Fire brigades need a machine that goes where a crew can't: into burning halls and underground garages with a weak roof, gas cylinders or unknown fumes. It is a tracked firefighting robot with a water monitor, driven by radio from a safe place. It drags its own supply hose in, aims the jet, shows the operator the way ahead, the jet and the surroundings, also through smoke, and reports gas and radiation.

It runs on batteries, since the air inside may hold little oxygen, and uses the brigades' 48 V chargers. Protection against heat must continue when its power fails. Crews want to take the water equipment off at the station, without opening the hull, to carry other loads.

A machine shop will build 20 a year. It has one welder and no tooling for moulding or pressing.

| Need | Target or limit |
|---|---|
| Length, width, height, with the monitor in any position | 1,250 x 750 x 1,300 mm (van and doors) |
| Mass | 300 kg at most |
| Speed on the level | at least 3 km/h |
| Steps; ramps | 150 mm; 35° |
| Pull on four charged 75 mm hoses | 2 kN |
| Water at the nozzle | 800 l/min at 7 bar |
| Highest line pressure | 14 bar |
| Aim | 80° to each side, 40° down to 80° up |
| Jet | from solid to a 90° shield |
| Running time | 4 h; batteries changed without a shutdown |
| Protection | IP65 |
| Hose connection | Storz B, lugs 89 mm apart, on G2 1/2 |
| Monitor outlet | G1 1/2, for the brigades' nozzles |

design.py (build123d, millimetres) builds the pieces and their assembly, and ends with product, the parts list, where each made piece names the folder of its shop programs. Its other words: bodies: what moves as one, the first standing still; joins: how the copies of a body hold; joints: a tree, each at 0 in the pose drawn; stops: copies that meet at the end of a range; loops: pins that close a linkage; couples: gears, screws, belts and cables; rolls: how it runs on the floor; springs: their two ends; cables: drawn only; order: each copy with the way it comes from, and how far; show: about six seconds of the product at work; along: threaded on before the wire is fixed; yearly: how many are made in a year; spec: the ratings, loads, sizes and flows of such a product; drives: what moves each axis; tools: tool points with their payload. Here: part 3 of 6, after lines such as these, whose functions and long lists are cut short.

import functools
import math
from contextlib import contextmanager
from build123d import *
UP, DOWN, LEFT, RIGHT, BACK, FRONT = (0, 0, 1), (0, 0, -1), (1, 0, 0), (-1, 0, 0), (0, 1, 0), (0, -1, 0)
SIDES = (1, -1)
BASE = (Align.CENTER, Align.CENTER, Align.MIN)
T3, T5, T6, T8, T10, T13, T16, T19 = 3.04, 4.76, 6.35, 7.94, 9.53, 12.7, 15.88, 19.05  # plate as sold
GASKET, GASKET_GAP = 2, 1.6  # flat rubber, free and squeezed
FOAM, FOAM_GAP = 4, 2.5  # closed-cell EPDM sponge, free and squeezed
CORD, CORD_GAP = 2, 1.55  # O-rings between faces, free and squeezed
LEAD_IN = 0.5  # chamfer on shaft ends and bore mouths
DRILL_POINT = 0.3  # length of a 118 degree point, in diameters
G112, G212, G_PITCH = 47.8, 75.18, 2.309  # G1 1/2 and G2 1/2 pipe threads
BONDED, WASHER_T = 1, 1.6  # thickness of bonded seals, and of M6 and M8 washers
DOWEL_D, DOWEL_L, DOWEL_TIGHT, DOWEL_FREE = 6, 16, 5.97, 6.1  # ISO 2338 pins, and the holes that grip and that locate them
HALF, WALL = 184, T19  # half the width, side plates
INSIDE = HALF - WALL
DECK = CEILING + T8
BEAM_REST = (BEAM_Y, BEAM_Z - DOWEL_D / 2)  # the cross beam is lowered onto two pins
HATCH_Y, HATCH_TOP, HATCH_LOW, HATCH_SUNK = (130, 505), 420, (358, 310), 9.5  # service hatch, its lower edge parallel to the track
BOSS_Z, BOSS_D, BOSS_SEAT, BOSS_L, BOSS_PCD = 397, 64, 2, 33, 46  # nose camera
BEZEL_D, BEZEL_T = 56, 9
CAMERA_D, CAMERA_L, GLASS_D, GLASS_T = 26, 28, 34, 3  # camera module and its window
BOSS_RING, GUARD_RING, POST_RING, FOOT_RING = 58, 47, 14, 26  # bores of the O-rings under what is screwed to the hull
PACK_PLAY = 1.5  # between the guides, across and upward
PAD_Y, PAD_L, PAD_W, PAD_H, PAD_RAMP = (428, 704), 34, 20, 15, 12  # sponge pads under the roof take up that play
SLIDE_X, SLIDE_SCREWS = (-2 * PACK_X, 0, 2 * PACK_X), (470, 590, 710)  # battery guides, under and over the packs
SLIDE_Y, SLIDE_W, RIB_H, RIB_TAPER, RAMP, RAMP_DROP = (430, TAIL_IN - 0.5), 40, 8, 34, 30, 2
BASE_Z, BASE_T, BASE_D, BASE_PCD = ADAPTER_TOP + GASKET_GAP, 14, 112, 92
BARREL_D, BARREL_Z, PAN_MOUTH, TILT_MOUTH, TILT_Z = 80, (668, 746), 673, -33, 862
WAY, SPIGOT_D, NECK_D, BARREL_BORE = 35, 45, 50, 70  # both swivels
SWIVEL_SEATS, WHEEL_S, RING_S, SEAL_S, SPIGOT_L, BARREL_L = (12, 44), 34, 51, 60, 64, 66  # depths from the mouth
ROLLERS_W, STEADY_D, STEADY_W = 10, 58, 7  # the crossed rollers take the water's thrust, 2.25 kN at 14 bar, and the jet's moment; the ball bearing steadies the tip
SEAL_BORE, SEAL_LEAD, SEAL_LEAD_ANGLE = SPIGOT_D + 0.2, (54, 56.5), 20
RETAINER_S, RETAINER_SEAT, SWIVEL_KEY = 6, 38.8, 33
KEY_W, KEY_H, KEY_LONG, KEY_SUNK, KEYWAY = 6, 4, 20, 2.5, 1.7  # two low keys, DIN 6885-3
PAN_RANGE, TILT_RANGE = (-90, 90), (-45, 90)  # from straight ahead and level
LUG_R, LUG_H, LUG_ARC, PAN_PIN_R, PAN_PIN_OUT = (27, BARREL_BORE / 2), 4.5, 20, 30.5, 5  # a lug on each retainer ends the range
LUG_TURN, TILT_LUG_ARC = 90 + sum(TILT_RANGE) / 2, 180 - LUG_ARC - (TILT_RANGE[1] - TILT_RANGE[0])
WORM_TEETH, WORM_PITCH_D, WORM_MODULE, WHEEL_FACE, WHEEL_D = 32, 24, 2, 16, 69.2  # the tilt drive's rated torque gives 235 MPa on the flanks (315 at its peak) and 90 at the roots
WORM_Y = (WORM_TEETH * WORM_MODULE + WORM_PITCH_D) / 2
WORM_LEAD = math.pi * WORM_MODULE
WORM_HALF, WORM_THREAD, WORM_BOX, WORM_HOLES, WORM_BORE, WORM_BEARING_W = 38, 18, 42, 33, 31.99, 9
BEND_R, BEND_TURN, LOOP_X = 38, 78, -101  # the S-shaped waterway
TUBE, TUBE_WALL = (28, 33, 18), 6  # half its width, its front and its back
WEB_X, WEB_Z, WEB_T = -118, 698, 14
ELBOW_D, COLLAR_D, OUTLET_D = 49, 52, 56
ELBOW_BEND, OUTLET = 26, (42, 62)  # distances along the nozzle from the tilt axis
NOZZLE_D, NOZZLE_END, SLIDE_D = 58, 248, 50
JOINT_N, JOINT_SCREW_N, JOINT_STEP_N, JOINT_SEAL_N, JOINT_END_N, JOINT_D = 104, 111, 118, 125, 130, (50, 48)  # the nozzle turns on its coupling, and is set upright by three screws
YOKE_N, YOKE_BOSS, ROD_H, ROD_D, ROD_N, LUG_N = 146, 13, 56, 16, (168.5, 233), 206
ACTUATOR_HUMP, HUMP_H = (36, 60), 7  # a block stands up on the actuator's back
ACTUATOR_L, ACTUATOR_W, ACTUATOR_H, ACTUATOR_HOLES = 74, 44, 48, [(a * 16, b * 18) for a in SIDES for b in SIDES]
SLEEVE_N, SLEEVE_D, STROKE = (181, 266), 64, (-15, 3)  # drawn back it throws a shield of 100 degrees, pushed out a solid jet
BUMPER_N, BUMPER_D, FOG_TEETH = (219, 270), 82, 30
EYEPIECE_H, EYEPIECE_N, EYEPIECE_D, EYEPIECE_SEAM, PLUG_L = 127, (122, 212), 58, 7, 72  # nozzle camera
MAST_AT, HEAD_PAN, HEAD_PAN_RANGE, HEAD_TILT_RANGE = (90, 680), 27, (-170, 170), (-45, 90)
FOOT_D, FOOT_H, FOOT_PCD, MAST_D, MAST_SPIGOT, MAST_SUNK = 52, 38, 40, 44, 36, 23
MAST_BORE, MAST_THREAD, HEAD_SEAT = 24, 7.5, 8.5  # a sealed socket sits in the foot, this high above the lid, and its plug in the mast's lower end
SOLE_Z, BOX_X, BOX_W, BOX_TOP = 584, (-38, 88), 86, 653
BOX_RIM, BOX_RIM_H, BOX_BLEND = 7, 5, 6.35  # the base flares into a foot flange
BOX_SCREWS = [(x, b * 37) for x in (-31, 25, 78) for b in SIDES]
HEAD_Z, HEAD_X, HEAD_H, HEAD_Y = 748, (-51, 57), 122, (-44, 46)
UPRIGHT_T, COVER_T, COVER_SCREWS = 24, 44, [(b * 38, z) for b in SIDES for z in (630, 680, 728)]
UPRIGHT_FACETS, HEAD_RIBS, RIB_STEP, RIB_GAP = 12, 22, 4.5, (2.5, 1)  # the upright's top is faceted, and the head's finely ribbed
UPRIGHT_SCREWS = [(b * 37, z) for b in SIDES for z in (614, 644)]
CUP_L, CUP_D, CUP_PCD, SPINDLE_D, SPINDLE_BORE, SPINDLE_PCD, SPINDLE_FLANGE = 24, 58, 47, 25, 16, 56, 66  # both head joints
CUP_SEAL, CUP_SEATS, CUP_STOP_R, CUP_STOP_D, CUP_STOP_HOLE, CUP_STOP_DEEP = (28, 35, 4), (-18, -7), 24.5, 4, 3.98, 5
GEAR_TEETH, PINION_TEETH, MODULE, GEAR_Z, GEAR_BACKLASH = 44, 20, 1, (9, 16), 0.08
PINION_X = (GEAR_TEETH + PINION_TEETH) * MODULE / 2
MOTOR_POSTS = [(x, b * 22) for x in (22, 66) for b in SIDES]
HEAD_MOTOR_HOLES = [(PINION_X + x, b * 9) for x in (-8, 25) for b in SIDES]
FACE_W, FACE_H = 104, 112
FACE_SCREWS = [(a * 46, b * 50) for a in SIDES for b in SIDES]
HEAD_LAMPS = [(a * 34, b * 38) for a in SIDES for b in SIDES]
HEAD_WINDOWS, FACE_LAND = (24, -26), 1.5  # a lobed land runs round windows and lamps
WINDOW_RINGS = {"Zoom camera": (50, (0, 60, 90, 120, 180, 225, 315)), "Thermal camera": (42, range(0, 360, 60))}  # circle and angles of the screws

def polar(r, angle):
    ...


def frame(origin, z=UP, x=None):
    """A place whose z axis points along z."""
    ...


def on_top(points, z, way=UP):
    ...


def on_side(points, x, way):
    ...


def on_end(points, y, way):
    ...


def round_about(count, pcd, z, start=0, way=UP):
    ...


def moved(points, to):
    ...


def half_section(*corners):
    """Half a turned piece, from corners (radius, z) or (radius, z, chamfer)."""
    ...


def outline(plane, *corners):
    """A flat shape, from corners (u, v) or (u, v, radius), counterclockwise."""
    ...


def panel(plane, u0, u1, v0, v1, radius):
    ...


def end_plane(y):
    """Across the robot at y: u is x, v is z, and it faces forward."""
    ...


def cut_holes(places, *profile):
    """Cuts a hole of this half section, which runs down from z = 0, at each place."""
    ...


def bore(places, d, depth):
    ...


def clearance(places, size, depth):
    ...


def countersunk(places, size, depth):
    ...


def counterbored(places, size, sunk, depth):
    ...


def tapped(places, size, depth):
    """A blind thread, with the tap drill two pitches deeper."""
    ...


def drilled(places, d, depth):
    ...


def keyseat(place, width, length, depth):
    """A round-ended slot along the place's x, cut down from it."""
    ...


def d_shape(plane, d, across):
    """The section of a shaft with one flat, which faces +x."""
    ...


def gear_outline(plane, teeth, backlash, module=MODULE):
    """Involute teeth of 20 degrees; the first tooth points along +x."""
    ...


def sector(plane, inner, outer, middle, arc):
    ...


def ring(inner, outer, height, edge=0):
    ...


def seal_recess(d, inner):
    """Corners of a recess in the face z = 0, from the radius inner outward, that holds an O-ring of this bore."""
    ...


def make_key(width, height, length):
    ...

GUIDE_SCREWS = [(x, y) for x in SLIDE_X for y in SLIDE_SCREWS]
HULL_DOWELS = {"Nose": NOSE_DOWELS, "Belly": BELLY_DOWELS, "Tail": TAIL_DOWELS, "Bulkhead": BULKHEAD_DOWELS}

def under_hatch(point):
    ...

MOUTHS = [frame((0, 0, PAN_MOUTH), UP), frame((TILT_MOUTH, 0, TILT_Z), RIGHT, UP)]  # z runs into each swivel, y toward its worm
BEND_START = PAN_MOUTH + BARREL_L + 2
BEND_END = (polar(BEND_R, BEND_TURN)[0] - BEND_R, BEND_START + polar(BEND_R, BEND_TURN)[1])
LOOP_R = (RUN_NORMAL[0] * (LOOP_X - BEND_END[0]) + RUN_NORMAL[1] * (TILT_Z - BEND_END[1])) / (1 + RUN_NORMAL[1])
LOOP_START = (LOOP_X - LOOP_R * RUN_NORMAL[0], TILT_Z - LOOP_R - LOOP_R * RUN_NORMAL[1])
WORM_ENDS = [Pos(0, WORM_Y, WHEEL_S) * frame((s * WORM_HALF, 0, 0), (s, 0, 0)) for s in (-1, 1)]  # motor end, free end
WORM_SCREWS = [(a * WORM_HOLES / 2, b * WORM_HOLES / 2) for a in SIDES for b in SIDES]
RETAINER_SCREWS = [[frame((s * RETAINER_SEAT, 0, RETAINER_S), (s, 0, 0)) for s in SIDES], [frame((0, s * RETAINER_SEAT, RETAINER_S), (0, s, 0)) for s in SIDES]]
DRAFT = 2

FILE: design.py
SWIVEL_STEPS = {BARREL_BORE: SWIVEL_SEATS[1] - 1, STEADY_D: SWIVEL_SEATS[1] + STEADY_W, 53: SEAL_LEAD[0], SEAL_BORE: BARREL_L}  # bore: depth from the mouth
SEAL_MOUTH = SEAL_BORE / 2 + (SEAL_LEAD[1] - SEAL_LEAD[0]) * math.tan(math.radians(SEAL_LEAD_ANGLE))
JUNCTION_AT, JUNCTION_SCREWS, JUNCTION_T = frame((-22, WORM_Y + WORM_BOX / 2, PAN_MOUTH + WHEEL_S), BACK, RIGHT), [(0, -15), (0, 15)], 24


def waterway(less):
    """The S-shaped tube from the pan swivel to the tilt swivel; less is taken off its section."""
    width, front, back = (size - less for size in TUBE)
    with BuildPart() as tube:
        with BuildLine(Plane.XZ) as path:
            Line((0, BEND_START - 4), (0, BEND_START))
            RadiusArc((0, BEND_START), BEND_END, -BEND_R)
            Line(BEND_END, LOOP_START)
            ThreePointArc(LOOP_START, (LOOP_X - LOOP_R, TILT_Z - LOOP_R), (LOOP_X, TILT_Z))
            Line((LOOP_X, TILT_Z), (LOOP_X + 4, TILT_Z))
        with BuildSketch(Plane.XY.offset(BEND_START - 4)):
            with BuildLine():
                Spline(*[(width * math.cos(a), (back if math.sin(a) > 0 else front) * math.sin(a)) for a in (math.radians(15 + 30 * k) for k in range(12))], periodic=True)
            make_face()
        sweep(path=path.wire())
    return tube.part


def barrel(length, stock, r=BARREL_D / 2):
    """The outside of a swivel from its mouth; both ends lean for draft."""
    with BuildPart() as swivel:
        revolve(half_section((0, -stock * 2), (r, -stock), (r, length - 5), (r - 2, length - 2), (r - 6, length - 0.5), (0, length + 1)), Axis.Z)
    return swivel.part


def monitor_casting(stock=0):
    """The outside of the body, parted at y = 0; stock stands on the mouths."""
    rib = [(0, BEND_START), (45, BEND_START - 10), (45, BEND_START + 12, 40), (26, BEND_START + 62, 60), (-37, TILT_Z - 38.5), (LOOP_X, TILT_Z - 20), (LOOP_X, LOOP_START[1])]
    with BuildPart() as casting:
        add(Pos(0, 0, BARREL_Z[0]) * barrel(BARREL_Z[1] - BARREL_Z[0], stock))
        add(waterway(0))
        fillet(casting.edges(Select.NEW), 3)
        add(MOUTHS[1] * barrel(BARREL_L + 7, stock))
        for mouth in MOUTHS:
            extrude(panel(Plane(mouth * frame((0, 0, WHEEL_S), BACK)), -WORM_HALF - 3.5, WORM_HALF + 3.5, -WORM_BOX / 2 - 1.5, WORM_BOX / 2 + 1.5, 4), WORM_Y + WORM_BOX / 2, taper=DRAFT * 0.7)
        extrude(outline(Plane.XZ, (WEB_X, WEB_Z, 8), (-30, WEB_Z), (-30, BEND_END[1]), (WEB_X, LOOP_START[1] + 4)), WEB_T, taper=DRAFT)  # carries the label
        for way in (FRONT, BACK):
            extrude(outline(Plane.XZ, *rib), 3.5, dir=way, taper=DRAFT)
            extrude(panel(Plane.XZ, 30, 46, BARREL_Z[0] + 3, BEND_START - 6, 3), 11, dir=way, taper=DRAFT)
    return casting.part


def make_monitor_body():
    r, depths = BARREL_BORE / 2, list(SWIVEL_STEPS.values())
    with BuildPart() as body:  # sand-cast, the waterway cored
        add(monitor_casting())
        add(waterway(TUBE_WALL), mode=Mode.SUBTRACT)
        for mouth, skirt, screws in zip(MOUTHS, (PAN_MOUTH - BARREL_Z[0], 0), RETAINER_SCREWS):
            steps = [(d / 2, -skirt - s) for d, *ends in zip(SWIVEL_STEPS, [0.8 - skirt] + depths, depths) for s in ends]
            cut_holes([mouth * frame((0, 0, -skirt), DOWN)], (r + 0.8, 0), *steps, (0, -skirt - BARREL_L))
            cut_holes([mouth * frame((0, 0, depths[0]), DOWN)], (STEADY_D / 2 + LEAD_IN, 0), (STEADY_D / 2, -LEAD_IN), (0, -LEAD_IN))
            cut_holes([mouth * frame((0, 0, SEAL_LEAD[0]), DOWN)], (SEAL_MOUTH, 0), (SEAL_BORE / 2, SEAL_LEAD[0] - SEAL_LEAD[1]), (0, SEAL_LEAD[0] - SEAL_LEAD[1]))  # leads the O-ring in
            bore([mouth * WORM_ENDS[0]], WORM_BORE, 2 * WORM_HALF)
            for end in WORM_ENDS:
                with Locations(mouth * end * Pos(14, 0, 0)):
                    Box(WORM_BOX + 30, WORM_BOX + 8, 5, align=BASE, mode=Mode.SUBTRACT)
                tapped([mouth * end * at for at in on_top(WORM_SCREWS, 0)], 3, 8)
            counterbored([mouth * at * Pos(0, 0, 12) for at in screws], 5, 12, 20)
        tapped([JUNCTION_AT * at for at in on_top(JUNCTION_SCREWS, 0)], 4, 8)
    return body.part


def spigot_corners(origin):
    """The hollow spigot that both swivels share, from its neck to its tip, with seal, ring and seat sizes."""
    neck, r = NECK_D / 2, SPIGOT_D / 2
    corners = [(neck, 1), (neck - 1.55, 1), (neck - 1.55, 3.6), (neck, 3.6), (neck, SWIVEL_SEATS[0]), (r, SWIVEL_SEATS[0]), (r, RING_S), (r - 0.75, RING_S), (r - 0.75, RING_S + 1.6), (r, RING_S + 1.6),
               (r, SEAL_S - 1.3), (r - 1.55, SEAL_S - 1.3), (r - 1.55, SEAL_S + 1.3), (r, SEAL_S + 1.3), (r, SPIGOT_L, 0.8), (WAY / 2, SPIGOT_L)]
    return [(radius, origin + s, *rest) for radius, s, *rest in corners]


SPIGOT_KEYS = [Rot(0, 0, turn) * frame((SPIGOT_D / 2, 0, SWIVEL_KEY), LEFT, UP) for turn in (0, 180)]

PAN_PINS = [polar(PAN_PIN_R, LUG_TURN + end + math.copysign(LUG_ARC / 2 + math.degrees(math.asin(DOWEL_D / 2 / PAN_PIN_R)), end)) for end in PAN_RANGE]


def base_blank():
    mouth, collar = PAN_MOUTH - BASE_Z, BARREL_Z[0] - BASE_Z - 1
    with BuildPart() as blank:
        revolve(half_section((WAY / 2, 0), (BASE_D / 2, 0, LEAD_IN), (BASE_D / 2, BASE_T, 1), (35.5, BASE_T), (35.5, collar, LEAD_IN), (NECK_D / 2, collar), *spigot_corners(mouth)), Axis.Z)
    return blank.part


def make_monitor_base():
    with BuildPart() as base:
        add(base_blank())
        for at in SPIGOT_KEYS:
            keyseat(Pos(0, 0, PAN_MOUTH - BASE_Z) * at, KEY_W, KEY_LONG, KEY_SUNK)
        drilled(on_top(PAN_PINS, BARREL_Z[0] - BASE_Z - 1), DOWEL_TIGHT, DOWEL_L - PAN_PIN_OUT + 2)
        clearance(round_about(4, BASE_PCD, BASE_T, 45), 10, BASE_T)
    return base.part


ELBOW_MOUTH = frame((TILT_MOUTH, 0, 0), RIGHT, UP)
NOZZLE_AXIS = frame((0, 0, 0), FRONT)  # z along the nozzle, y toward the actuator
ELBOW_COLLAR = -TILT_MOUTH - ELBOW_BEND


def elbow_bend(r):
    with BuildPart() as bend:
        with BuildSketch(Plane.YZ.offset(-ELBOW_BEND)):
            Circle(r)
        revolve(axis=Axis((-ELBOW_BEND, -ELBOW_BEND, 0), DOWN), revolution_arc=90)
    return bend.part


def elbow_spigot():
    with BuildPart() as spigot:
        revolve(half_section((WAY / 2, -ELBOW_COLLAR), (ELBOW_D / 2, -ELBOW_COLLAR), (COLLAR_D / 2, 4 - ELBOW_COLLAR), (COLLAR_D / 2, -1), (NECK_D / 2, -1), *spigot_corners(0)), Axis.Z)
    return spigot.part


def elbow_outlet():
    r, (shoulder, end) = G112 / 2, OUTLET
    with BuildPart() as outlet:  # G1 1/2
        revolve(half_section((WAY / 2, ELBOW_BEND), (ELBOW_D / 2, ELBOW_BEND), (OUTLET_D / 2, ELBOW_BEND + 6), (OUTLET_D / 2, shoulder), (r - 1.7, shoulder), (r - 1.7, shoulder + 4), (r, shoulder + 4),
                             (r, end, 1.5), (WAY / 2, end)), Axis.Z)
    return outlet.part


def elbow_lugs(end):
    """They meet the retainer's lug at both ends of the tilt; they lie in the casting's parting."""
    with BuildPart() as lugs:
        for middle in (90, 270):
            extrude(sector(Plane.XY.offset(-ELBOW_COLLAR), ELBOW_D / 2 - 1, LUG_R[1] - 1, middle, TILT_LUG_ARC), ELBOW_COLLAR + end)
        extrude(outline(Plane.XZ, (0, -ELBOW_COLLAR), (20, 0.5 - ELBOW_COLLAR), (20, 0.5), (0, 1), (-20, 0.5), (-20, 0.5 - ELBOW_COLLAR)), LUG_R[1], both=True, mode=Mode.INTERSECT)  # draft
    return lugs.part


def make_outlet_elbow():
    with BuildPart() as elbow:  # sand-cast, about the tilt axis
        add(elbow_bend(ELBOW_D / 2))
        add(elbow_bend(WAY / 2), mode=Mode.SUBTRACT)
        add([ELBOW_MOUTH * elbow_spigot(), ELBOW_MOUTH * elbow_lugs(-1), NOZZLE_AXIS * elbow_outlet()])
        for at in SPIGOT_KEYS:
            keyseat(ELBOW_MOUTH * at, KEY_W, KEY_LONG, KEY_SUNK)
    return elbow.part


def retainer_blank(rim=LUG_H):
    r, seat, inner = BARREL_BORE / 2 - 0.03, SWIVEL_SEATS[0], NECK_D / 2 + 0.1
    front = [(LUG_R[0], 0), (LUG_R[0], -rim), (r, -rim)] if rim else [(r, 0)]
    with BuildPart() as blank:  # its face bears on the rollers' outer ring only
        revolve(half_section((inner, 0, 0.3), *front, (r, seat, LEAD_IN), (31, seat), (31, seat - 1), (inner, seat - 1, LEAD_IN)), Axis.Z)
    return blank.part


def make_retainer():
    r = BARREL_BORE / 2 - 0.03
    with BuildPart() as retainer:
        add(retainer_blank(0))
        extrude(sector(Plane.XY, LUG_R[0], r, LUG_TURN, LUG_ARC), LUG_H, dir=DOWN)
        bore([frame((s * r, 0, RETAINER_S), (s, 0, 0)) for s in SIDES], 5, 11)
    return retainer.part


WORM_BACKLASH = 0.06
WORM_SOCKET, WORM_STUB, WORM_SHANK, WORM_SEAT, WORM_RELIEF = 15, 22, 9.3, 15.01, 1.3
MOTOR_KEY, MOTOR_KEYWAY = (2, 2, 10), (5, 12)  # DIN 6885; the keyway's reach from the axis, and its length


def worm_gap(r):
    """Half the width of the worm's groove at this radius."""
    return WORM_LEAD / 4 + WORM_BACKLASH / 2 + (r - WORM_PITCH_D / 2) * math.tan(math.radians(20))


def wheel_gap(z):
    """A tooth gap at this height in the wheel: what the section of the worm's thread sweeps as it rolls on the pitch circle."""
    pitch, worm = WORM_TEETH * WORM_MODULE / 2, WORM_PITCH_D / 2
    near, far = worm - 1.6 * WORM_MODULE, math.sqrt((worm + 1.25 * WORM_MODULE) ** 2 - z ** 2)  # from the worm's axis
    thread = lambda y, way: way * (WORM_LEAD / 2 - worm_gap(math.hypot(y, z)) + WORM_BACKLASH) + WORM_LEAD * math.atan2(z, y) / math.tau

    def contact(y, way):
        aside = (worm - y) * 0.02 / (thread(y + 0.01, way) - thread(y - 0.01, way))
        return polar(math.hypot(WORM_Y - y, aside), math.degrees(math.atan2(aside, WORM_Y - y) - (aside - thread(y, way)) / pitch))
    flanks = [[contact(y, way) for y in (near + (far - near) * k / 5 for k in range(6))] for way in SIDES]
    roots = [polar(WORM_Y - far - 0.1, math.degrees(thread(far, way) / pitch)) for way in SIDES]
    with BuildSketch(Plane.XY.offset(z)) as gap:
        with BuildLine():
            for flank in flanks:
                Spline(*flank)
            Polyline(flanks[0][-1], *roots, flanks[1][-1])
            Line(flanks[0][0], flanks[1][0])
        make_face()
    return gap.sketch


def make_worm_wheel():
    low, high, r, half = SWIVEL_SEATS[0] + ROLLERS_W - WHEEL_S, SWIVEL_SEATS[1] - WHEEL_S, SPIGOT_D / 2 + 0.02, WHEEL_FACE / 2
    with BuildPart() as gap:
        loft([wheel_gap(k * (half + 0.2) / 2) for k in range(-2, 3)])
    with BuildPart() as wheel:  # its teeth wrap the worm and bear along lines; each end of its hub bears on an inner ring only
        revolve(half_section((r, low, LEAD_IN), (26, low, LEAD_IN), (26, -half), (WHEEL_D / 2, -half), (WHEEL_D / 2, half), (24, half), (24, high), (r, high)), Axis.Z)
        Torus(WORM_Y, WORM_PITCH_D / 2 - WORM_MODULE, mode=Mode.SUBTRACT)  # throat
        with PolarLocations(0, WORM_TEETH, 180 / WORM_TEETH):
            add(gap.part, mode=Mode.SUBTRACT)
        Box(SPIGOT_D + 2 * KEYWAY, KEY_W, 40, mode=Mode.SUBTRACT)
    return wheel.part


def worm_blank(stock=0):
    tip, end, seat, r = WORM_PITCH_D / 2 + WORM_MODULE, WORM_HALF - 0.5, WORM_HALF - WORM_BEARING_W, WORM_SEAT / 2 + stock
    half = [(tip, WORM_THREAD - tip + WORM_SHANK), (WORM_SHANK, WORM_THREAD), (WORM_SHANK, seat), (7.2, seat), (7.2, seat + WORM_RELIEF), (r, seat + WORM_RELIEF), (r, end, LEAD_IN + stock)]
    with BuildPart() as blank:  # the motor's shaft enters at -z; the thread runs out in a chamfer at each end
        revolve(half_section((0, -end), *[(radius, -z, *edge) for radius, z, *edge in half[::-1]], *half, (4, end), (4, WORM_HALF + WORM_STUB, LEAD_IN), (0, WORM_HALF + WORM_STUB)), Axis.Z)
        cut_holes([frame((0, 0, -end), DOWN)], (4, 0), (4, -WORM_SOCKET - 1), (0, -WORM_SOCKET - 1 - 8 * DRILL_POINT))
    return blank.part


def make_worm():
    tip, root = WORM_PITCH_D / 2 + WORM_MODULE + 0.3, WORM_PITCH_D / 2 - 1.25 * WORM_MODULE
    with BuildPart() as turn:  # one turn of the groove
        with BuildLine() as path:
            Helix(WORM_LEAD, WORM_LEAD, root)
        sweep(half_section((root, -worm_gap(root)), (tip, -worm_gap(tip)), (tip, worm_gap(tip)), (root, worm_gap(root))), path.wire(), is_frenet=True)
    with BuildPart() as worm:
        add(worm_blank())
        for k in range(-3, 3):
            add(Pos(0, 0, k * WORM_LEAD) * turn.part, mode=Mode.SUBTRACT)
        with Locations((0, 0, 0.5 - WORM_HALF)):
            Box(MOTOR_KEYWAY[0], MOTOR_KEY[0], MOTOR_KEYWAY[1], align=(Align.MIN, Align.CENTER, Align.MIN), mode=Mode.SUBTRACT)
    return worm.part


def worm_plate(thickness):
    with BuildPart() as plate:
        extrude(panel(Plane.XY, -WORM_BOX / 2, WORM_BOX / 2, -WORM_BOX / 2, WORM_BOX / 2, 4), thickness)
        clearance(on_top(WORM_SCREWS, thickness), 3, thickness)
    return plate.part


MONITOR_MOTOR_PCD, ACTUATOR_MOTOR_PCD, WORM_SEAL = 28, 22, (8, 16, 4)


def make_motor_flange():
    with BuildPart() as flange:
        add(worm_plate(T5))
        Hole(11.05)
        countersunk(round_about(4, MONITOR_MOTOR_PCD, 0, 0, DOWN), 3, T5)
    return flange.part


def make_worm_cap():
    with BuildPart() as cap:
        add(worm_plate(T8))
        Hole(4.5)
        bore([frame((0, 0, 0), DOWN)], 22, 1)
        bore([frame((0, 0, T8))], *WORM_SEAL[1:])
    return cap.part


def gear_motor(d, length, pcd, boss, shaft):
    with BuildPart() as motor:  # the shaft points to +z; rotor and gears are drawn as part of the case
        revolve(half_section((0, -length), (d / 2, -length, 1.5), (d / 2, -0.42 * length - 0.5), (d / 2 - 0.4, -0.42 * length - 0.5), (d / 2 - 0.4, -0.42 * length), (d / 2, -0.42 * length),
                             (d / 2, 0, 0.4), (boss / 2, 0), (boss / 2, 2), (0, 2)), Axis.Z)
        bore(round_about(4, pcd, 0), 3, 7)
        bore([frame((0, 0, 2))], shaft + 0.2, 9)
    return motor.part


def motor_shaft(d, across, length, flat):
    with BuildPart() as shaft:
        with Locations((0, 0, -6.9)):
            Cylinder(d / 2, length - flat + 6.9, align=BASE)
        extrude(d_shape(Plane.XY.offset(length - flat), d, across), flat)
    return shaft.part


MONITOR_MOTOR_L = 88


def make_monitor_motor():
    return gear_motor(36, MONITOR_MOTOR_L, MONITOR_MOTOR_PCD, 22, 8)


def make_monitor_motor_shaft():
    width, height, length = MOTOR_KEY
    with BuildPart() as shaft:  # drawn as one with its key
        revolve(half_section((0, -6.9), (4, -6.9), (4, T5 + WORM_SOCKET, LEAD_IN), (0, T5 + WORM_SOCKET)), Axis.Z)
        with Locations(frame((4.8 - height, 0, T5 + 1.5 + length / 2), LEFT, UP)):
            add(make_key(width, height, length))
    return shaft.part


def make_junction_box():
    with BuildPart() as box:  # the three motors' leads are plugged into it
        extrude(panel(Plane.XY, -15, 15, -21, 96, 5), JUNCTION_T)
        counterbored(on_top(JUNCTION_SCREWS, JUNCTION_T), 4, 1, JUNCTION_T)
    return box.part


def make_override_knob():
    with BuildPart() as knob:
        revolve(half_section((4.01, 0), (9, 0, LEAD_IN), (9, 9), (17, 11), (17, 22, 3), (4.01, 22)), Axis.Z)
        bore([frame((9, 0, 4.5), LEFT)], 4, 6)
    return knob.part


# ---------------------------------------------------------------- nozzle: z along it from the tilt axis, y toward the actuator
SPIDER_N, NOZZLE_SEAL, TUBE_BORE = OUTLET[1] + GASKET_GAP, 228, 38.1
BAFFLE_N = NOZZLE_END - 9


JOINT_SCREWS = [frame((*polar(NOZZLE_D / 2 + 1.5, angle), JOINT_SCREW_N), (*polar(1, angle), 0), UP) for angle in (150, 270, 30)]


def ring_groove(r, middle):
    """Corners of an O-ring's groove in a shaft of this radius."""
    return (r, middle - 1.3), (r - CORD_GAP, middle - 1.3), (r - CORD_GAP, middle + 1.3), (r, middle + 1.3)


def make_nozzle_coupling():
    r, (big, small) = NOZZLE_D / 2, [d / 2 - 0.04 for d in JOINT_D]
    with BuildPart() as coupling:  # G1 1/2 inside; the set screws stand in the groove of its spigot
        revolve(half_section((G112 / 2, OUTLET[0] + 0.2), (r, OUTLET[0] + 0.2, 1.5), (r, JOINT_N), (big, JOINT_N), (big, JOINT_SCREW_N - 3.1), (big - 2, JOINT_SCREW_N - 3.1), (big - 2, JOINT_SCREW_N + 3.1),
                             (big, JOINT_SCREW_N + 3.1), (big, JOINT_STEP_N, LEAD_IN), (small, JOINT_STEP_N), *ring_groove(small, JOINT_SEAL_N), (small, JOINT_END_N, 0.8), (TUBE_BORE / 2, JOINT_END_N),
                             (TUBE_BORE / 2, SPIDER_N + T6), (22.1, SPIDER_N + T6), (22.1, SPIDER_N), (24.3, SPIDER_N), (24.3, SPIDER_N - 4), (G112 / 2, SPIDER_N - 4)), Axis.Z)
    return coupling.part


def make_nozzle_barrel():
    r, slide, (big, small) = NOZZLE_D / 2 + 1.5, SLIDE_D / 2 - 0.04, [d / 2 for d in JOINT_D]
    with BuildPart() as nozzle:
        revolve(half_section((big, JOINT_N, LEAD_IN), (r, JOINT_N, LEAD_IN), (r, YOKE_N, 1), (slide, YOKE_N), *ring_groove(slide, NOZZLE_SEAL), (slide, NOZZLE_END, 0.8), (22.5, NOZZLE_END), (TUBE_BORE / 2, NOZZLE_END - 3),
                             (TUBE_BORE / 2, JOINT_END_N + 0.3), (small, JOINT_END_N + 0.3), (small, JOINT_STEP_N + 3), (big, JOINT_STEP_N + 0.3)), Axis.Z)
        bore(JOINT_SCREWS, 6, 7)
        keyseat(frame((0, -SLIDE_D / 2, LUG_N + sum(STROKE) / 2), FRONT, UP), 5.2, STROKE[1] - STROKE[0] + 5.2, 2.5)  # the sleeve's stop screw runs in it
    return nozzle.part


def make_nozzle_gasket():
    return ring(TUBE_BORE + 1, 47, GASKET)


def make_spider():
    with BuildPart() as spider:  # holds the baffle's stem and straightens the flow
        with BuildSketch() as windows:
            Circle(TUBE_BORE / 2 - 0.55)
            Circle(8, mode=Mode.SUBTRACT)
            with PolarLocations(0, 3):
                Rectangle(TUBE_BORE, 3.5, align=(Align.MIN, Align.CENTER), mode=Mode.SUBTRACT)
            fillet(windows.vertices(), 2)
        Cylinder(22, T6, align=BASE)
        extrude(windows.sketch, T6, mode=Mode.SUBTRACT)
        Hole(4.25)
    return spider.part


def make_baffle_stem():
    low, high = SPIDER_N + T6, BAFFLE_N
    with BuildPart() as stem:  # M8 at both ends
        revolve(half_section((0, low - 17), (4, low - 17, 0.8), (4, low - 2.5), (3.1, low - 2.5), (3.1, low), (6.35, low), (6.35, high), (3.1, high), (3.1, high + 2.5), (4, high + 2.5), (4, high + 12, 0.8), (0, high + 12)), Axis.Z)
    return stem.part


def make_baffle():
    with BuildPart() as baffle:  # the ring gap to the barrel, 380 mm2, passes 800 l/min at 7 bar as a cone of 100 degrees
        revolve(half_section((0, 0), (6.5, 0), (21, 12), (21, 20, 1), (0, 20)), Axis.Z)
        tapped([frame((0, 0, 0), DOWN)], 8, 14)
    return baffle.part


LUG_SEAT, LUG_FLOOR = SLEEVE_D / 2 - 1, 10.5
BUMPER_SCREWS = [frame((*polar(BUMPER_D / 2 - 4, angle), BUMPER_N[0] + 26), (*polar(1, angle), 0), UP) for angle in (108, 288)]  # in two grip pockets


def make_pattern_sleeve():
    (low, high), r = SLEEVE_N, SLEEVE_D / 2
    with BuildPart() as sleeve:
        revolve(half_section((SLIDE_D / 2, low, 1), (r, low, 1), (r, high, LEAD_IN), (r - 2, high), (SLIDE_D / 2, high - 4)), Axis.Z)
        bore([frame((0, r, LUG_N), BACK)], 24.5, r - LUG_SEAT)
        bore([frame((0, r, LUG_N), BACK)], 4, 10)
        tapped([at * Pos(0, 0, r + 4 - BUMPER_D / 2) for at in BUMPER_SCREWS], 3, 3.8)
        bore([frame((0, -r, LUG_N), FRONT)], 5, 10)
    return sleeve.part


def make_bumper():
    (low, high), r = BUMPER_N, BUMPER_D / 2
    with BuildPart() as bumper:
        revolve(half_section((SLEEVE_D / 2 + 0.3, low), (r - 5, low, 1), (r, low + 22), (r, high, 2), (r - 6, high), (SLEEVE_D / 2 - 1.5, SLEEVE_N[1] + 1), (SLEEVE_D / 2 - 1.5, SLEEVE_N[1]),
                             (SLEEVE_D / 2 + 0.3, SLEEVE_N[1])), Axis.Z)
        with Locations((0, 0, low + 24)), PolarLocations(r, 10):
            Box(8, 13, 28, mode=Mode.SUBTRACT)  # grip pockets
        with Locations((0, 0, SLEEVE_N[1] + 0.5)), PolarLocations(r - 6.5, FOG_TEETH):
            Box(7, 3.2, 8.5, align=BASE)  # fog teeth
        clearance(BUMPER_SCREWS, 3, 6)
    return bumper.part


FOOT_Y, CAMERA_FLAT = 90, EYEPIECE_H - EYEPIECE_D / 2 + 2
FOOT_N = YOKE_N + T19
FOOT_SCREWS = [(-9, FOOT_Y), (9, FOOT_Y)]
CAMERA_SCREWS = [(0, FOOT_N + 8), (0, FOOT_N + 24)]
ROD_BORE, ROD_SEAL, THRUST_BEARING, CLIP_ROOM = ROD_D + 0.1, (ROD_D, 22, 4), (12, 24, 6), (20, 8.5)  # the circlip's lugs sweep 18.1 mm


def make_yoke():
    with BuildPart() as yoke:  # carries the actuator and the camera; z = 0 is its back
        with BuildSketch() as shape:
            Circle(SLIDE_D / 2 + 7)
            add(outline(Plane.XY, (-ACTUATOR_W / 2, 0), (ACTUATOR_W / 2, 0), (ACTUATOR_W / 2, ROD_H + 26, 4), (15, FOOT_Y + 7, 4), (-15, FOOT_Y + 7, 4), (-ACTUATOR_W / 2, ROD_H + 26, 4)))
            fillet([v for v in shape.vertices() if 0 < v.Y < SLIDE_D], 8)
        extrude(amount=T19)
        with Locations((0, ROD_H, T19)):
            Cylinder(14, YOKE_BOSS, align=BASE)
        bore([frame((0, 0, T19))], SLIDE_D, T19)
        bore([frame((0, ROD_H, T19 + YOKE_BOSS))], ROD_BORE, T19 + YOKE_BOSS)
        bore([frame((0, ROD_H, T19 + YOKE_BOSS))], *ROD_SEAL[1:])
        bore([frame((0, ROD_H, 0), DOWN)], *THRUST_BEARING[1:])
        bore([frame((0, ROD_H, 0), DOWN)], *CLIP_ROOM)
        counterbored(on_top(moved(ACTUATOR_HOLES, (0, ROD_H)), T19), 3, 4, T19)
        clearance(on_top(FOOT_SCREWS, T19), 4, T19)
        bore([frame((0, -SLIDE_D / 2 - 7, T19 / 2), FRONT)], 6, 9)
    return yoke.part


def actuator_outline(plane):
    return panel(plane, -ACTUATOR_W / 2, ACTUATOR_W / 2, -ACTUATOR_H / 2, ACTUATOR_H / 2, 7)


def make_actuator_plate():
    with BuildPart() as plate:  # z = 0 lies on the yoke
        extrude(actuator_outline(Plane.XY), -T5)
        Hole(8.05)
        clearance(on_top(ACTUATOR_HOLES, 0), 3, T5)
        countersunk(round_about(4, ACTUATOR_MOTOR_PCD + 2, 0), 3, T5)
    return plate.part


def make_actuator_housing():
    with BuildPart() as housing:
        extrude(actuator_outline(Plane.XY), -ACTUATOR_L)
        chamfer(housing.edges().group_by(Axis.Z)[0], 3)
        extrude(actuator_outline(Plane((0, HUMP_H, -ACTUATOR_HUMP[0]))), ACTUATOR_HUMP[0] - ACTUATOR_HUMP[1])
        bore([frame((0, 0, 0))], 32, ACTUATOR_L - 7)
        bore([frame((0, 0, -ACTUATOR_L), DOWN)], 20, 7)
        tapped(on_top(ACTUATOR_HOLES, 0), 3, 9)
    return housing.part


def make_pattern_motor():
    return gear_motor(30, 62, ACTUATOR_MOTOR_PCD + 2, 16, 6)


def make_pattern_motor_shaft():
    return motor_shaft(6, 5.5, 18, 14)


SCREW_N, NUT_N, SCREW_SET, ROD_PLUG = (165.5, 200), (179, 195), 10.5, 13


def make_lead_screw():
    (start, end), (d, _, width) = (n - YOKE_N for n in SCREW_N), THRUST_BEARING
    with BuildPart() as screw:  # M8; its bearing takes the thrust between collar and circlip
        revolve(half_section((0, -2), (7.5, -2, 0.3), (7.5, 0), (d / 2, 0), (d / 2, width), (5.75, width), (5.75, width + 1.1), (d / 2, width + 1.1), (d / 2, start - 2.5, LEAD_IN),
                             (3.1, start - 2.5), (3.1, start), (4, start), (4, end, 0.8), (0, end)), Axis.Z)
        drilled([frame((0, 0, -2), DOWN)], 6, 16)
        bore([frame((d / 2, 0, SCREW_SET), LEFT)], 3, 4)
    return screw.part


def make_actuator_rod():
    (low, high), r = ROD_N, ROD_D / 2 - 0.02
    with BuildPart() as rod:  # the lead screw's nut; a set screw plugs its front
        revolve(half_section((6.3, low), (r, low, LEAD_IN), (r, high, LEAD_IN), (5, high), (5, high - ROD_PLUG), (4.25, high - ROD_PLUG), (4.25, NUT_N[1]), (4, NUT_N[1]), (4, NUT_N[0]), (6.3, NUT_N[0])), Axis.Z)
    return rod.part


LUG_EYE = ROD_H - LUG_SEAT
LUG_SCREWS = [frame((s * 12, 0, LUG_EYE), (s, 0, 0)) for s in SIDES]


def lug_blank():
    with BuildPart() as blank:  # counterbored for the screw that holds it on the sleeve
        revolve(half_section((2.25, 0), (12, 0, LEAD_IN), (12, LUG_EYE + 14, 2), (4, LUG_EYE + 14), (4, LUG_FLOOR), (2.25, LUG_FLOOR)), Axis.Z)
    return blank.part


def make_sleeve_lug():
    with BuildPart() as lug:
        add(lug_blank())
        bore([frame((0, 12, LUG_EYE), BACK)], ROD_D, 24)
        bore(LUG_SCREWS, 4, 6)
    return lug.part


def make_camera_foot():
    with BuildPart() as foot:  # z = 0 lies on the yoke's front, y = 0 on the camera's flat
        extrude(panel(Plane.XZ, -15, 15, 0, 32, 2), CAMERA_FLAT - FOOT_Y + 7)
        tapped(on_top(moved(FOOT_SCREWS, (0, -CAMERA_FLAT)), 0, DOWN), 4, 12.5)
        clearance(on_end(moved(CAMERA_SCREWS, (0, -FOOT_N)), 0, BACK), 4, 20)
    return foot.part


def make_camera_housing():
    (low, high), r, seam = EYEPIECE_N, EYEPIECE_D / 2, EYEPIECE_N[0] + EYEPIECE_SEAM
    with BuildPart() as housing:
        revolve(half_section((10, low), (r, low, 2), (r, seam), (r - 0.6, seam), (r - 0.6, seam + 1.1), (r, seam + 1.1), (r, high, 1),
                             (CAMERA_D / 2 + 0.1, high, LEAD_IN), (CAMERA_D / 2 + 0.1, high - CAMERA_L), (9.25, high - CAMERA_L), (9.25, low + 10), (10, low + 10)), Axis.Z)
        with Locations((0, -r, (low + high) / 2)):
            Box(EYEPIECE_D, 4, high - low, mode=Mode.SUBTRACT)
        tapped(round_about(6, BOSS_PCD, high), 3, 9)
        tapped(on_end(CAMERA_SCREWS, 2 - r, FRONT), 4, 9.5)
    return housing.part


def make_camera_socket():
    with BuildPart() as socket:
        revolve(half_section((0, -7), (10, -7, LEAD_IN), (10, 0), (11.5, 0), (11.5, 2), (8, 2), (8, 12, 2), (0, 12)), Axis.Z)
    return socket.part


def make_camera_plug():
    with BuildPart() as plug:
        revolve(half_section((0, 12), (8, 12, 1), (8, 56), (7, 58), (7, PLUG_L), (0, PLUG_L)), Axis.Z)
    return plug.part


# ================================================================ camera head
SPINDLE_BACK = -CUP_L - 7  # in a head joint z = 0 is the wall's outside, and z points in
MAST_TOP = SOLE_Z + SPINDLE_BACK
HEAD_JOINTS = [frame((0, 0, SOLE_Z), UP), frame((BOX_X[1], 0, HEAD_Z), LEFT, DOWN)]
MAST_PORT_TURN = -115
MAST_PORT = Rot(0, 0, MAST_PORT_TURN) * frame((MAST_D / 2 - 3.5, 0, 46), LEFT)  # socket for the spray valve
FACE_X, FACE_T = sum(HEAD_X) / 2, 4.5
CAP_SCREWS = [(y, z) for y in (-34, 34) for z in (-42, 42)]
MAST_SCREW_TURNS, MAST_SCREW_SUNK = (45, 105), 5  # the screws lie below the mast's O-ring, so each sits on a bonded seal
MAST_SCREWS = [Rot(0, 0, turn) * frame((FOOT_D / 2, 0, -12), LEFT) for turn in MAST_SCREW_TURNS]  # from the foot's top; they clock the mast
CUP_STOPS = {"head pan": [0], "head tilt": [HEAD_PAN_RANGE[1] + HEAD_TILT_RANGE[0], HEAD_PAN_RANGE[0] + HEAD_TILT_RANGE[1]]}  # the cup's groove ends both ranges, by pins at these angles


def foot_blank():
    r, socket = FOOT_D / 2, MAST_SPIGOT / 2
    with BuildPart() as blank:
        revolve(half_section(*seal_recess(FOOT_RING, 10), (r, 0, LEAD_IN), (r, 14), (r - 1, 14), (r - 1, 17), (r, 17), (r, FOOT_H, 1.5),
                             (socket + 0.7, FOOT_H), (socket, FOOT_H - 2), (socket, FOOT_H - MAST_SUNK - 1), (MAST_BORE / 2, FOOT_H - MAST_SUNK - 1, LEAD_IN), (MAST_BORE / 2, HEAD_SEAT), (10, HEAD_SEAT)), Axis.Z)
    return blank.part


def make_mast_foot():
    with BuildPart() as foot:
        add(foot_blank())
        tapped(round_about(4, FOOT_PCD, 0, 45, DOWN), 5, 10)
        counterbored([Pos(0, 0, FOOT_H) * at for at in MAST_SCREWS], 5, MAST_SCREW_SUNK, 10)
    return foot.part


def make_mast():
    top, r = MAST_TOP - DECK - FOOT_H, MAST_SPIGOT / 2 - 0.03
    with BuildPart() as mast:
        revolve(half_section((10, -MAST_SUNK), (r, -MAST_SUNK, 1), *ring_groove(r, -5), (r, 0), (MAST_D / 2, 0, LEAD_IN), (MAST_D / 2, top - 6), (SPINDLE_FLANGE / 2, top - 6, LEAD_IN), (SPINDLE_FLANGE / 2, top, LEAD_IN),
                             (MAST_BORE / 2, top), (MAST_BORE / 2, MAST_THREAD - MAST_SUNK), (10, MAST_THREAD - MAST_SUNK)), Axis.Z)
        clearance(round_about(4, SPINDLE_PCD, top, 45), 4, 6)
        bore([MAST_PORT * Pos(0, 0, 4)], 24, 4)
        bore([MAST_PORT], 16, 12)
        bore(MAST_SCREWS, 5, 16)
    return mast.part


def make_mast_socket():
    with BuildPart() as socket:  # with its plug
        revolve(half_section((0, -6), (8, -6, LEAD_IN), (8, 0), (10, 0), (10, 20, 1), (7, 22), (6, 32), (0, 32)), Axis.Z)
    return socket.part


def make_head_socket():
    with BuildPart() as socket:
        revolve(half_section((0, -7), (10, -7, LEAD_IN), (10, 0), (11.5, 0), (11.5, 4, LEAD_IN), (7, 4), (7, -3), (0, -3)), Axis.Z)
    return socket.part


def make_head_plug():
    with BuildPart() as plug:  # it has no latch: the mast's screws hold it in its socket
        revolve(half_section((0, -7), (10, -7, LEAD_IN), (10, 0), (11.5, 0), (11.5, 2), (6.9, 2), (6.9, 9.3, LEAD_IN), (0, 9.3)), Axis.Z)
    return plug.part


def make_spindle():
    r, shoulder = SPINDLE_D / 2, CUP_SEAL[0] / 2
    with BuildPart() as spindle:  # hollow for the cables; the lip seal runs on its shoulder
        revolve(half_section((SPINDLE_BORE / 2, SPINDLE_BACK, LEAD_IN), (SPINDLE_FLANGE / 2, SPINDLE_BACK, LEAD_IN), (SPINDLE_FLANGE / 2, -CUP_L - 1, LEAD_IN), (shoulder, -CUP_L - 1), (shoulder, CUP_SEATS[0], LEAD_IN), (r, CUP_SEATS[0]),
                             (r, GEAR_Z[1] + 1, LEAD_IN), (SPINDLE_BORE / 2, GEAR_Z[1] + 1, LEAD_IN)), Axis.Z)
        bore(round_about(4, SPINDLE_PCD, -CUP_L - 1, 45), 4, 6)
        bore(on_top([polar(CUP_STOP_R, angle) for angles in CUP_STOPS.values() for angle in angles], -CUP_L - 1), CUP_STOP_HOLE, 6)
    return spindle.part


def cup_blank():
    seal, seat = CUP_SEAL[1] / 2, CUP_SEAL[2] - CUP_L
    with BuildPart() as blank:
        revolve(half_section((seal, -CUP_L, 0.3), (CUP_D / 2, -CUP_L, 1), (CUP_D / 2, 0, LEAD_IN), (18.5, 0, LEAD_IN), (18.5, CUP_SEATS[0]), (16.5, CUP_SEATS[0]), (16.5, seat), (seal, seat)), Axis.Z)
    return blank.part


def make_bearing_cup():
    with BuildPart() as cup:
        add(cup_blank())
        with BuildSketch(Plane.XY.offset(-CUP_L)):
            with BuildLine() as swing:
                CenterArc((0, 0), CUP_STOP_R, HEAD_PAN_RANGE[0] + 0.2, HEAD_PAN_RANGE[1] - HEAD_PAN_RANGE[0] - 0.4)
            SlotArc(swing.wire(), CUP_STOP_D + 0.2)  # for the stop pins
        extrude(amount=CUP_STOP_DEEP, mode=Mode.SUBTRACT)
        tapped(round_about(4, CUP_PCD, 0, 45), 4, 10)
    return cup.part


def make_cup_spacer():
    return ring(33, 36.8, CUP_SEATS[1] - CUP_SEATS[0] - 7)


def make_spindle_spacer():
    return ring(SPINDLE_D + 0.1, 28.6, CUP_SEATS[1] - CUP_SEATS[0] - 7)


def make_head_gear():
    with BuildPart() as gear:  # pressed onto the spindle
        extrude(gear_outline(Plane.XY.offset(GEAR_Z[0]), GEAR_TEETH, GEAR_BACKLASH), GEAR_Z[1] - GEAR_Z[0])
        Cylinder(14.4, GEAR_Z[0], align=BASE)
        Hole(SPINDLE_D / 2 - 0.025)
    return gear.part


PINION_SCREW = GEAR_Z[1] + 6


def make_head_pinion():
    with BuildPart() as pinion:
        extrude(gear_outline(Plane.XY.offset(GEAR_Z[0]), PINION_TEETH, GEAR_BACKLASH), GEAR_Z[1] - GEAR_Z[0] + 1)
        with Locations((0, 0, GEAR_Z[1] + 1)):
            Cylinder(7.5, 9, align=BASE)
        Hole(3)
        bore([frame((7.5, 0, PINION_SCREW), LEFT)], 3, 6)
    return pinion.part


def make_head_motor_plate():
    with BuildPart() as plate:
        extrude(panel(Plane.XY, MOTOR_POSTS[0][0] - 5, MOTOR_POSTS[-1][0] + 5, -27, 27, 4), T3)
        bore([frame((PINION_X, 0, T3))], 11, T3)
        clearance(on_top(MOTOR_POSTS + HEAD_MOTOR_HOLES, T3), 3, T3)
    return plate.part


def make_head_motor():
    with BuildPart() as motor:  # its face lies on z = 0, the shaft points to -z
        extrude(panel(Plane.XY, -14.5, 31.5, -16, 16, 3), 25)
        with Locations(frame((31.5, 0, 12.5), LEFT)):
            Cylinder(12.2, 43.5, align=BASE)  # motor and encoder
        with Locations((0, 0, -0.8)):
            Cylinder(5, 0.8, align=BASE)
        bore([frame((0, 0, -0.8), DOWN)], 6.1, 18.8)
        bore(on_top(moved(HEAD_MOTOR_HOLES, (-PINION_X, 0)), 0, DOWN), 3, 5)
    return motor.part


def make_head_motor_shaft():
    with BuildPart() as shaft:
        with Locations((0, 0, -3)):
            Cylinder(3, 20.9, align=BASE)
        extrude(d_shape(Plane.XY.offset(-3), 6, 5.5), -11)
    return shaft.part


def joint_holes(joint):
    """The wall's share of a head joint."""
    bore([joint * Pos(0, 0, T8)], 33, T8)
    countersunk([joint * at for at in round_about(4, CUP_PCD, T8, 45)], 4, T8)
    countersunk([joint * at for at in on_top(MOTOR_POSTS, 0, DOWN)], 3, T8)


def base_outline(z, more):
    back, w = BOX_X[0] - more, BOX_W / 2 + more
    return outline(Plane.XY.offset(z), (back, -w, 3 + more), (BOX_X[1], -w), (BOX_X[1], w), (back, w, 3 + more))


def make_head_sole():
    with BuildPart() as sole:
        extrude(base_outline(0, BOX_RIM), T8)
        joint_holes(Location())
        countersunk(on_top(BOX_SCREWS, 0, DOWN), 4, T8)
    return sole.part


def make_head_base():
    low = SOLE_Z + T8
    with BuildPart() as base:
        extrude(base_outline(low, 0), BOX_TOP - low)
        extrude(base_outline(low, BOX_RIM), BOX_RIM_H)
        fillet(base.edges(Select.NEW).filter_by_position(Axis.Z, low + BOX_RIM_H - 0.1, low + BOX_RIM_H + 0.1), BOX_BLEND)
        extrude(panel(Plane.XY.offset(low), BOX_X[0] + 11, BOX_X[1] + 20, -31, 31, 10), BOX_TOP - low - 7, mode=Mode.SUBTRACT)
        tapped(on_top(BOX_SCREWS, low, DOWN), 4, 10)
        tapped(on_side(UPRIGHT_SCREWS, BOX_X[1], LEFT), 4, 12.5)
    return base.part


def upright_outline(x, less, low, radius):
    w = BOX_W / 2 - less
    with BuildSketch(Plane.YZ.offset(x)) as sketch:
        with Locations((0, HEAD_Z)):
            if less:
                Circle(w)
            else:
                RegularPolygon(w, UPRIGHT_FACETS, major_radius=False, rotation=180 / UPRIGHT_FACETS)
        add(outline(Plane.XY, (-w, low, radius), (w, low, radius), (w, HEAD_Z), (-w, HEAD_Z)))
    return sketch.sketch


def make_head_upright():
    x, out = BOX_X[1], BOX_X[1] + UPRIGHT_T
    with BuildPart() as upright:
        extrude(upright_outline(x, 0, SOLE_Z + 2, 3), UPRIGHT_T)
        extrude(upright_outline(out, 12, SOLE_Z + 12, 8), T8 - UPRIGHT_T, mode=Mode.SUBTRACT)
        extrude(panel(Plane.YZ.offset(x), -22, 22, SOLE_Z + 18, BOX_TOP - 8, 8), T8, mode=Mode.SUBTRACT)
        joint_holes(HEAD_JOINTS[1])
        counterbored(on_side(UPRIGHT_SCREWS, out, LEFT), 4, 5, UPRIGHT_T)
        tapped(on_side(COVER_SCREWS, out, LEFT), 3, 8)
    return upright.part

def make_upright_cover():
    x, top = BOX_X[1] + UPRIGHT_T, HEAD_Z + BOX_W / 2
    with BuildPart() as cover:
        extrude(upright_outline(x, 0, SOLE_Z + 6, 3), COVER_T)
        extrude(outline(Plane.XZ, (x, SOLE_Z), (x + COVER_T, SOLE_Z), (x + COVER_T, top - 46, 60), (x + 4, top + 1), (x, top + 1)), BOX_W, both=True, mode=Mode.INTERSECT)
        extrude(panel(Plane.YZ.offset(x), -30, 30, SOLE_Z + 14, HEAD_Z - 10, 9), COVER_T - 11, mode=Mode.SUBTRACT)
        extrude(panel(Plane.YZ.offset(x), -22, 22, HEAD_Z - 40, HEAD_Z + 16, 9), 14, mode=Mode.SUBTRACT)
        with BuildSketch(Plane.YZ.offset(x + 10)):
            with Locations(*[(math.copysign(BOX_W / 2, y), z) for y, z in COVER_SCREWS]):
                SlotOverall(19, 8)
        extrude(amount=COVER_T, mode=Mode.SUBTRACT)
        clearance(on_side(COVER_SCREWS, x + 10, LEFT), 3, 10)
    return cover.part


def head_outline(x, less=0):
    front, back, h = HEAD_Y[0] + less, HEAD_Y[1] - less, HEAD_H / 2 - less
    return outline(Plane.YZ.offset(x), (front, -h, 5), (back, -h, 20 - less), (back, h, 20 - less), (front, h, 5))


def make_head_housing():
    with BuildPart() as head:  # about the tilt axis
        extrude(head_outline(HEAD_X[0]), HEAD_X[1] - HEAD_X[0])
        extrude(panel(end_plane(HEAD_Y[0]), HEAD_X[0] + 8, HEAD_X[1] - 8, 8 - HEAD_H / 2, HEAD_H / 2 - 8, 14), HEAD_Y[0] - HEAD_Y[1] + 10, mode=Mode.SUBTRACT)
        with Locations((FACE_X, 0, HEAD_H / 2 - RIB_GAP[1])), GridLocations(RIB_STEP, 0, HEAD_RIBS, 1):
            Box(RIB_GAP[0], HEAD_H, RIB_GAP[1], align=BASE, mode=Mode.SUBTRACT)
        bore([frame((HEAD_X[0], 0, 0), RIGHT)], 62, 9)
        bore([frame((HEAD_X[1], 0, 0), LEFT)], SPINDLE_BORE, 9)
        clearance([frame((HEAD_X[1], 0, 0), LEFT) * at for at in round_about(4, SPINDLE_PCD, 0, 45)], 4, 9)
        bore(on_side(CAP_SCREWS, HEAD_X[0], RIGHT), 3, 12)
        tapped(on_end(moved(FACE_SCREWS, (FACE_X, 0)), HEAD_Y[0], FRONT), 3, 9)
    return head.part


def make_head_cap():
    with BuildPart() as cap:
        extrude(head_outline(0, 2), -T8)
        countersunk(on_side(CAP_SCREWS, -T8, RIGHT), 3, T8)
    return cap.part


CAMERA_HOLES = {name: [polar(pcd / 2, angle) for angle in angles] for name, (pcd, angles) in WINDOW_RINGS.items()}
WINDOW_SCREWS = [p for z, holes in zip(HEAD_WINDOWS, CAMERA_HOLES.values()) for p in moved(holes, (0, z))]


def make_head_face():
    windows, front = [(0, z) for z in HEAD_WINDOWS], FACE_T + FACE_LAND
    with BuildPart() as face:  # z points forward, y up
        extrude(panel(Plane.XY, -FACE_W / 2, FACE_W / 2, -FACE_H / 2, FACE_H / 2, 7), FACE_T)
        with BuildSketch(Plane.XY.offset(FACE_T)) as land:
            for window, (pcd, _) in zip(windows, WINDOW_RINGS.values()):
                with Locations(window):
                    Circle(pcd / 2 + 4)
            with Locations(*HEAD_LAMPS):
                Circle(13)
            fillet([v for v in land.vertices() if abs(v.X) < HEAD_LAMPS[0][0] and abs(v.Y - HEAD_WINDOWS[0]) > 0.01 and abs(v.Y - HEAD_WINDOWS[1]) > 0.01], 4)
        extrude(amount=FACE_LAND)
        cut_holes(on_top(windows, front), (15.5, 0), (14.5, -1), (14.5, -front), (0, -front))
        bore(on_top(windows, 0, DOWN), GLASS_D + 0.4, GLASS_T)
        bore(on_top(HEAD_LAMPS, front), 16, front)
        clearance(on_top(FACE_SCREWS + WINDOW_SCREWS, front), 3, front)
    return face.part


def head_camera(name, length, toward):
    with BuildPart() as camera:  # its flange has a flat toward the other camera
        with BuildSketch():
            Circle(WINDOW_RINGS[name][0] / 2 + 3)
            with Locations((0, toward * 31.5)):
                Rectangle(60, 20, mode=Mode.SUBTRACT)
        extrude(amount=-8)
        extrude(panel(Plane.XY, -20, 20, -20, 20, 4), -length)
        cut_holes([Location()], (13, 0), (9, -4), (0, -2.5))
        bore(on_top(CAMERA_HOLES[name], 0), 3, 7)
    return camera.part


def make_zoom_camera():
    return head_camera("Zoom camera", 62, -1)


def make_thermal_camera():
    return head_camera("Thermal camera", 40, 1)


def make_head_lamp():
    with BuildPart() as lamp:
        revolve(half_section((0, -18), (8, -18, 1), (8, 0), (10.5, 0), (10.5, 2, 0.8), (8, 2), (5, 3.2), (0, 3.8)), Axis.Z)
    return lamp.part


# ================================================================ where each copy goes, and in what order
# Screws, studs and the nozzle's threads go in with thread locker; only thumb screws and lock spindles stay dry.
# On pipe threads, and on the screws whose threads run through the lid, it is also the seal. The machined joints of head, worm boxes and actuator get a sealant that doesn't set.
# Worms, gears, pivots, spring struts, lead screw and sliding seals are greased. None of these films is drawn
PLACES, BODIES, JOINS, STEPS = {}, {"hull": []}, [], [[]]
CAP, SUNK, BUTTON, SET, BOLT = "Cap screw", "Countersunk screw", "Button screw", "Set screw", "Bolt"
X_IN, X_OUT, Y_IN, Y_OUT = RIGHT, LEFT, FRONT, BACK  # ways in a place's own frame


def point(at):
    return [round(v, 3) for v in at.position]


def heading(at, way=UP):
    return [round(v, 5) + 0 for v in (at * Pos(*way)).position - at.position]


def last(name, back=0):
    return f"{name}-{len(PLACES[name]) - back}"


def copy(name, at, on):
    PLACES.setdefault(name, []).append(at)
    BODIES.setdefault(on, []).append(last(name))
    return last(name)


def copies(name, piece):
    return [at * piece for at in PLACES[name]]


def put(name, *places, on="hull", way=UP, travel=60, to=None, by=None):
    """Copies that come in along their own way; those that share it go in one step. They may be joined to a copy."""
    steps = {}
    for at in places:
        steps.setdefault(tuple(heading(at, way)), []).append(copy(name, at, on))
        if to:
            JOINS.append([last(name), to, by])
    STEPS[-1] += [{"put": names, "from": list(come), "travel": travel} for come, names in steps.items()]


def put_unit(at, *parts, way=UP, travel=60):
    """The parts of one bought unit, each (name, body) or (name, body, place)."""
    STEPS[-1].append({"put": [copy(name, place[0] if place else at, on) for name, on, *place in parts], "from": heading(at, way), "travel": travel})


def screws(kind, d, length, places, on="hull", travel=None):
    put(f"{kind} M{d}x{length}", *places, on=on, travel=travel or length + 2)


def bearing(size, at, inner, outer, way=UP, travel=100):
    put_unit(at, (f"Bearing {size} inner ring", inner), (f"Bearing {size} outer ring", outer), way=way, travel=travel)


def stretch_on(name, at, on="hull", how="opened"):
    """What is bent or stretched onto its seat, and so has no straight way in."""
    STEPS[-1].append({"put": [copy(name, at, on)], "in_place": how})


@contextmanager
def group(name, at=Location(), way=UP, travel=100, path=None):
    """What is put inside is built aside, and then goes in as one: straight, or along a path."""
    STEPS.append([])
    yield
    steps, move = STEPS.pop(), {"path": path} if path else {"from": heading(at, way), "travel": travel}
    STEPS[-1] += [{"group": name, "steps": steps}, {"put": ["@" + name], **move}]


def within(at, places):
    return [at * place for place in places]


def along(z):
    return Pos(0, 0, z)


def facing_back(z):
    return frame((0, 0, z), DOWN)


def sealed_screws(d, length, places):
    put(f"Bonded seal {d}", *places, travel=20)
    screws(CAP, d, length, [at * along(BONDED) for at in places])


SQUEEZE, FOAM_SQUEEZE, IN_RECESS = (GASKET - GASKET_GAP) / 2, (FOAM - FOAM_GAP) / 2, along(CORD_GAP / 2)
PAD_SQUEEZE = (PAD_H - T10 - PACK_PLAY) / 3
SIDE_NAMES, ARM_NAMES = {1: "left", -1: "right"}, {1: "Swing arm", -1: "Right swing arm"}


def fit_window(at, on):
    """A camera in its pocket, with glass and bezel; z = 0 is the pocket's mouth."""
    put("Camera module", at, on=on)
    put("Window gasket", at * along(-0.1), on=on)
    put("Camera glass", at * along(0.8), on=on)
    put("Bezel", at, on=on)
    screws(CAP, 3, 12, within(at, round_about(6, BOSS_PCD, BEZEL_T - 3)), on)


def fit_dowels(name):
    put("Dowel 6x16", *[at * along(-DOWEL_L / 2 - 1) for s in SIDES for at in on_side(HULL_DOWELS[name], s * INSIDE, (s, 0, 0))], travel=20, to=last(name), by="press")


def fit_guides(at):
    put("Battery guide", *[at * Pos(x, 0, 0) for x in SLIDE_X])
    screws(CAP, 5, 25, within(at, on_top(GUIDE_SCREWS, T10 + RIB_H)))


def fit_side_plate(s):
    name = f"{SIDE_NAMES[s].title()} side plate"
    put(name, Location())
    put("Dowel 6x16", *on_side([BEAM_REST], s * (INSIDE + DOWEL_L / 2 + 1), (-s, 0, 0)), travel=20, to=last(name), by="press")


def fit_side_screws(points, sides=SIDES):
    for s in sides:
        screws(SUNK, 5, 30, on_side([p for p in points if s < 0 or not under_hatch(p)], s * HALF, (s, 0, 0)))
    if 1 in sides:
        screws(SUNK, 5, 20, on_side(filter(under_hatch, points), HALF - HATCH_SUNK, LEFT))
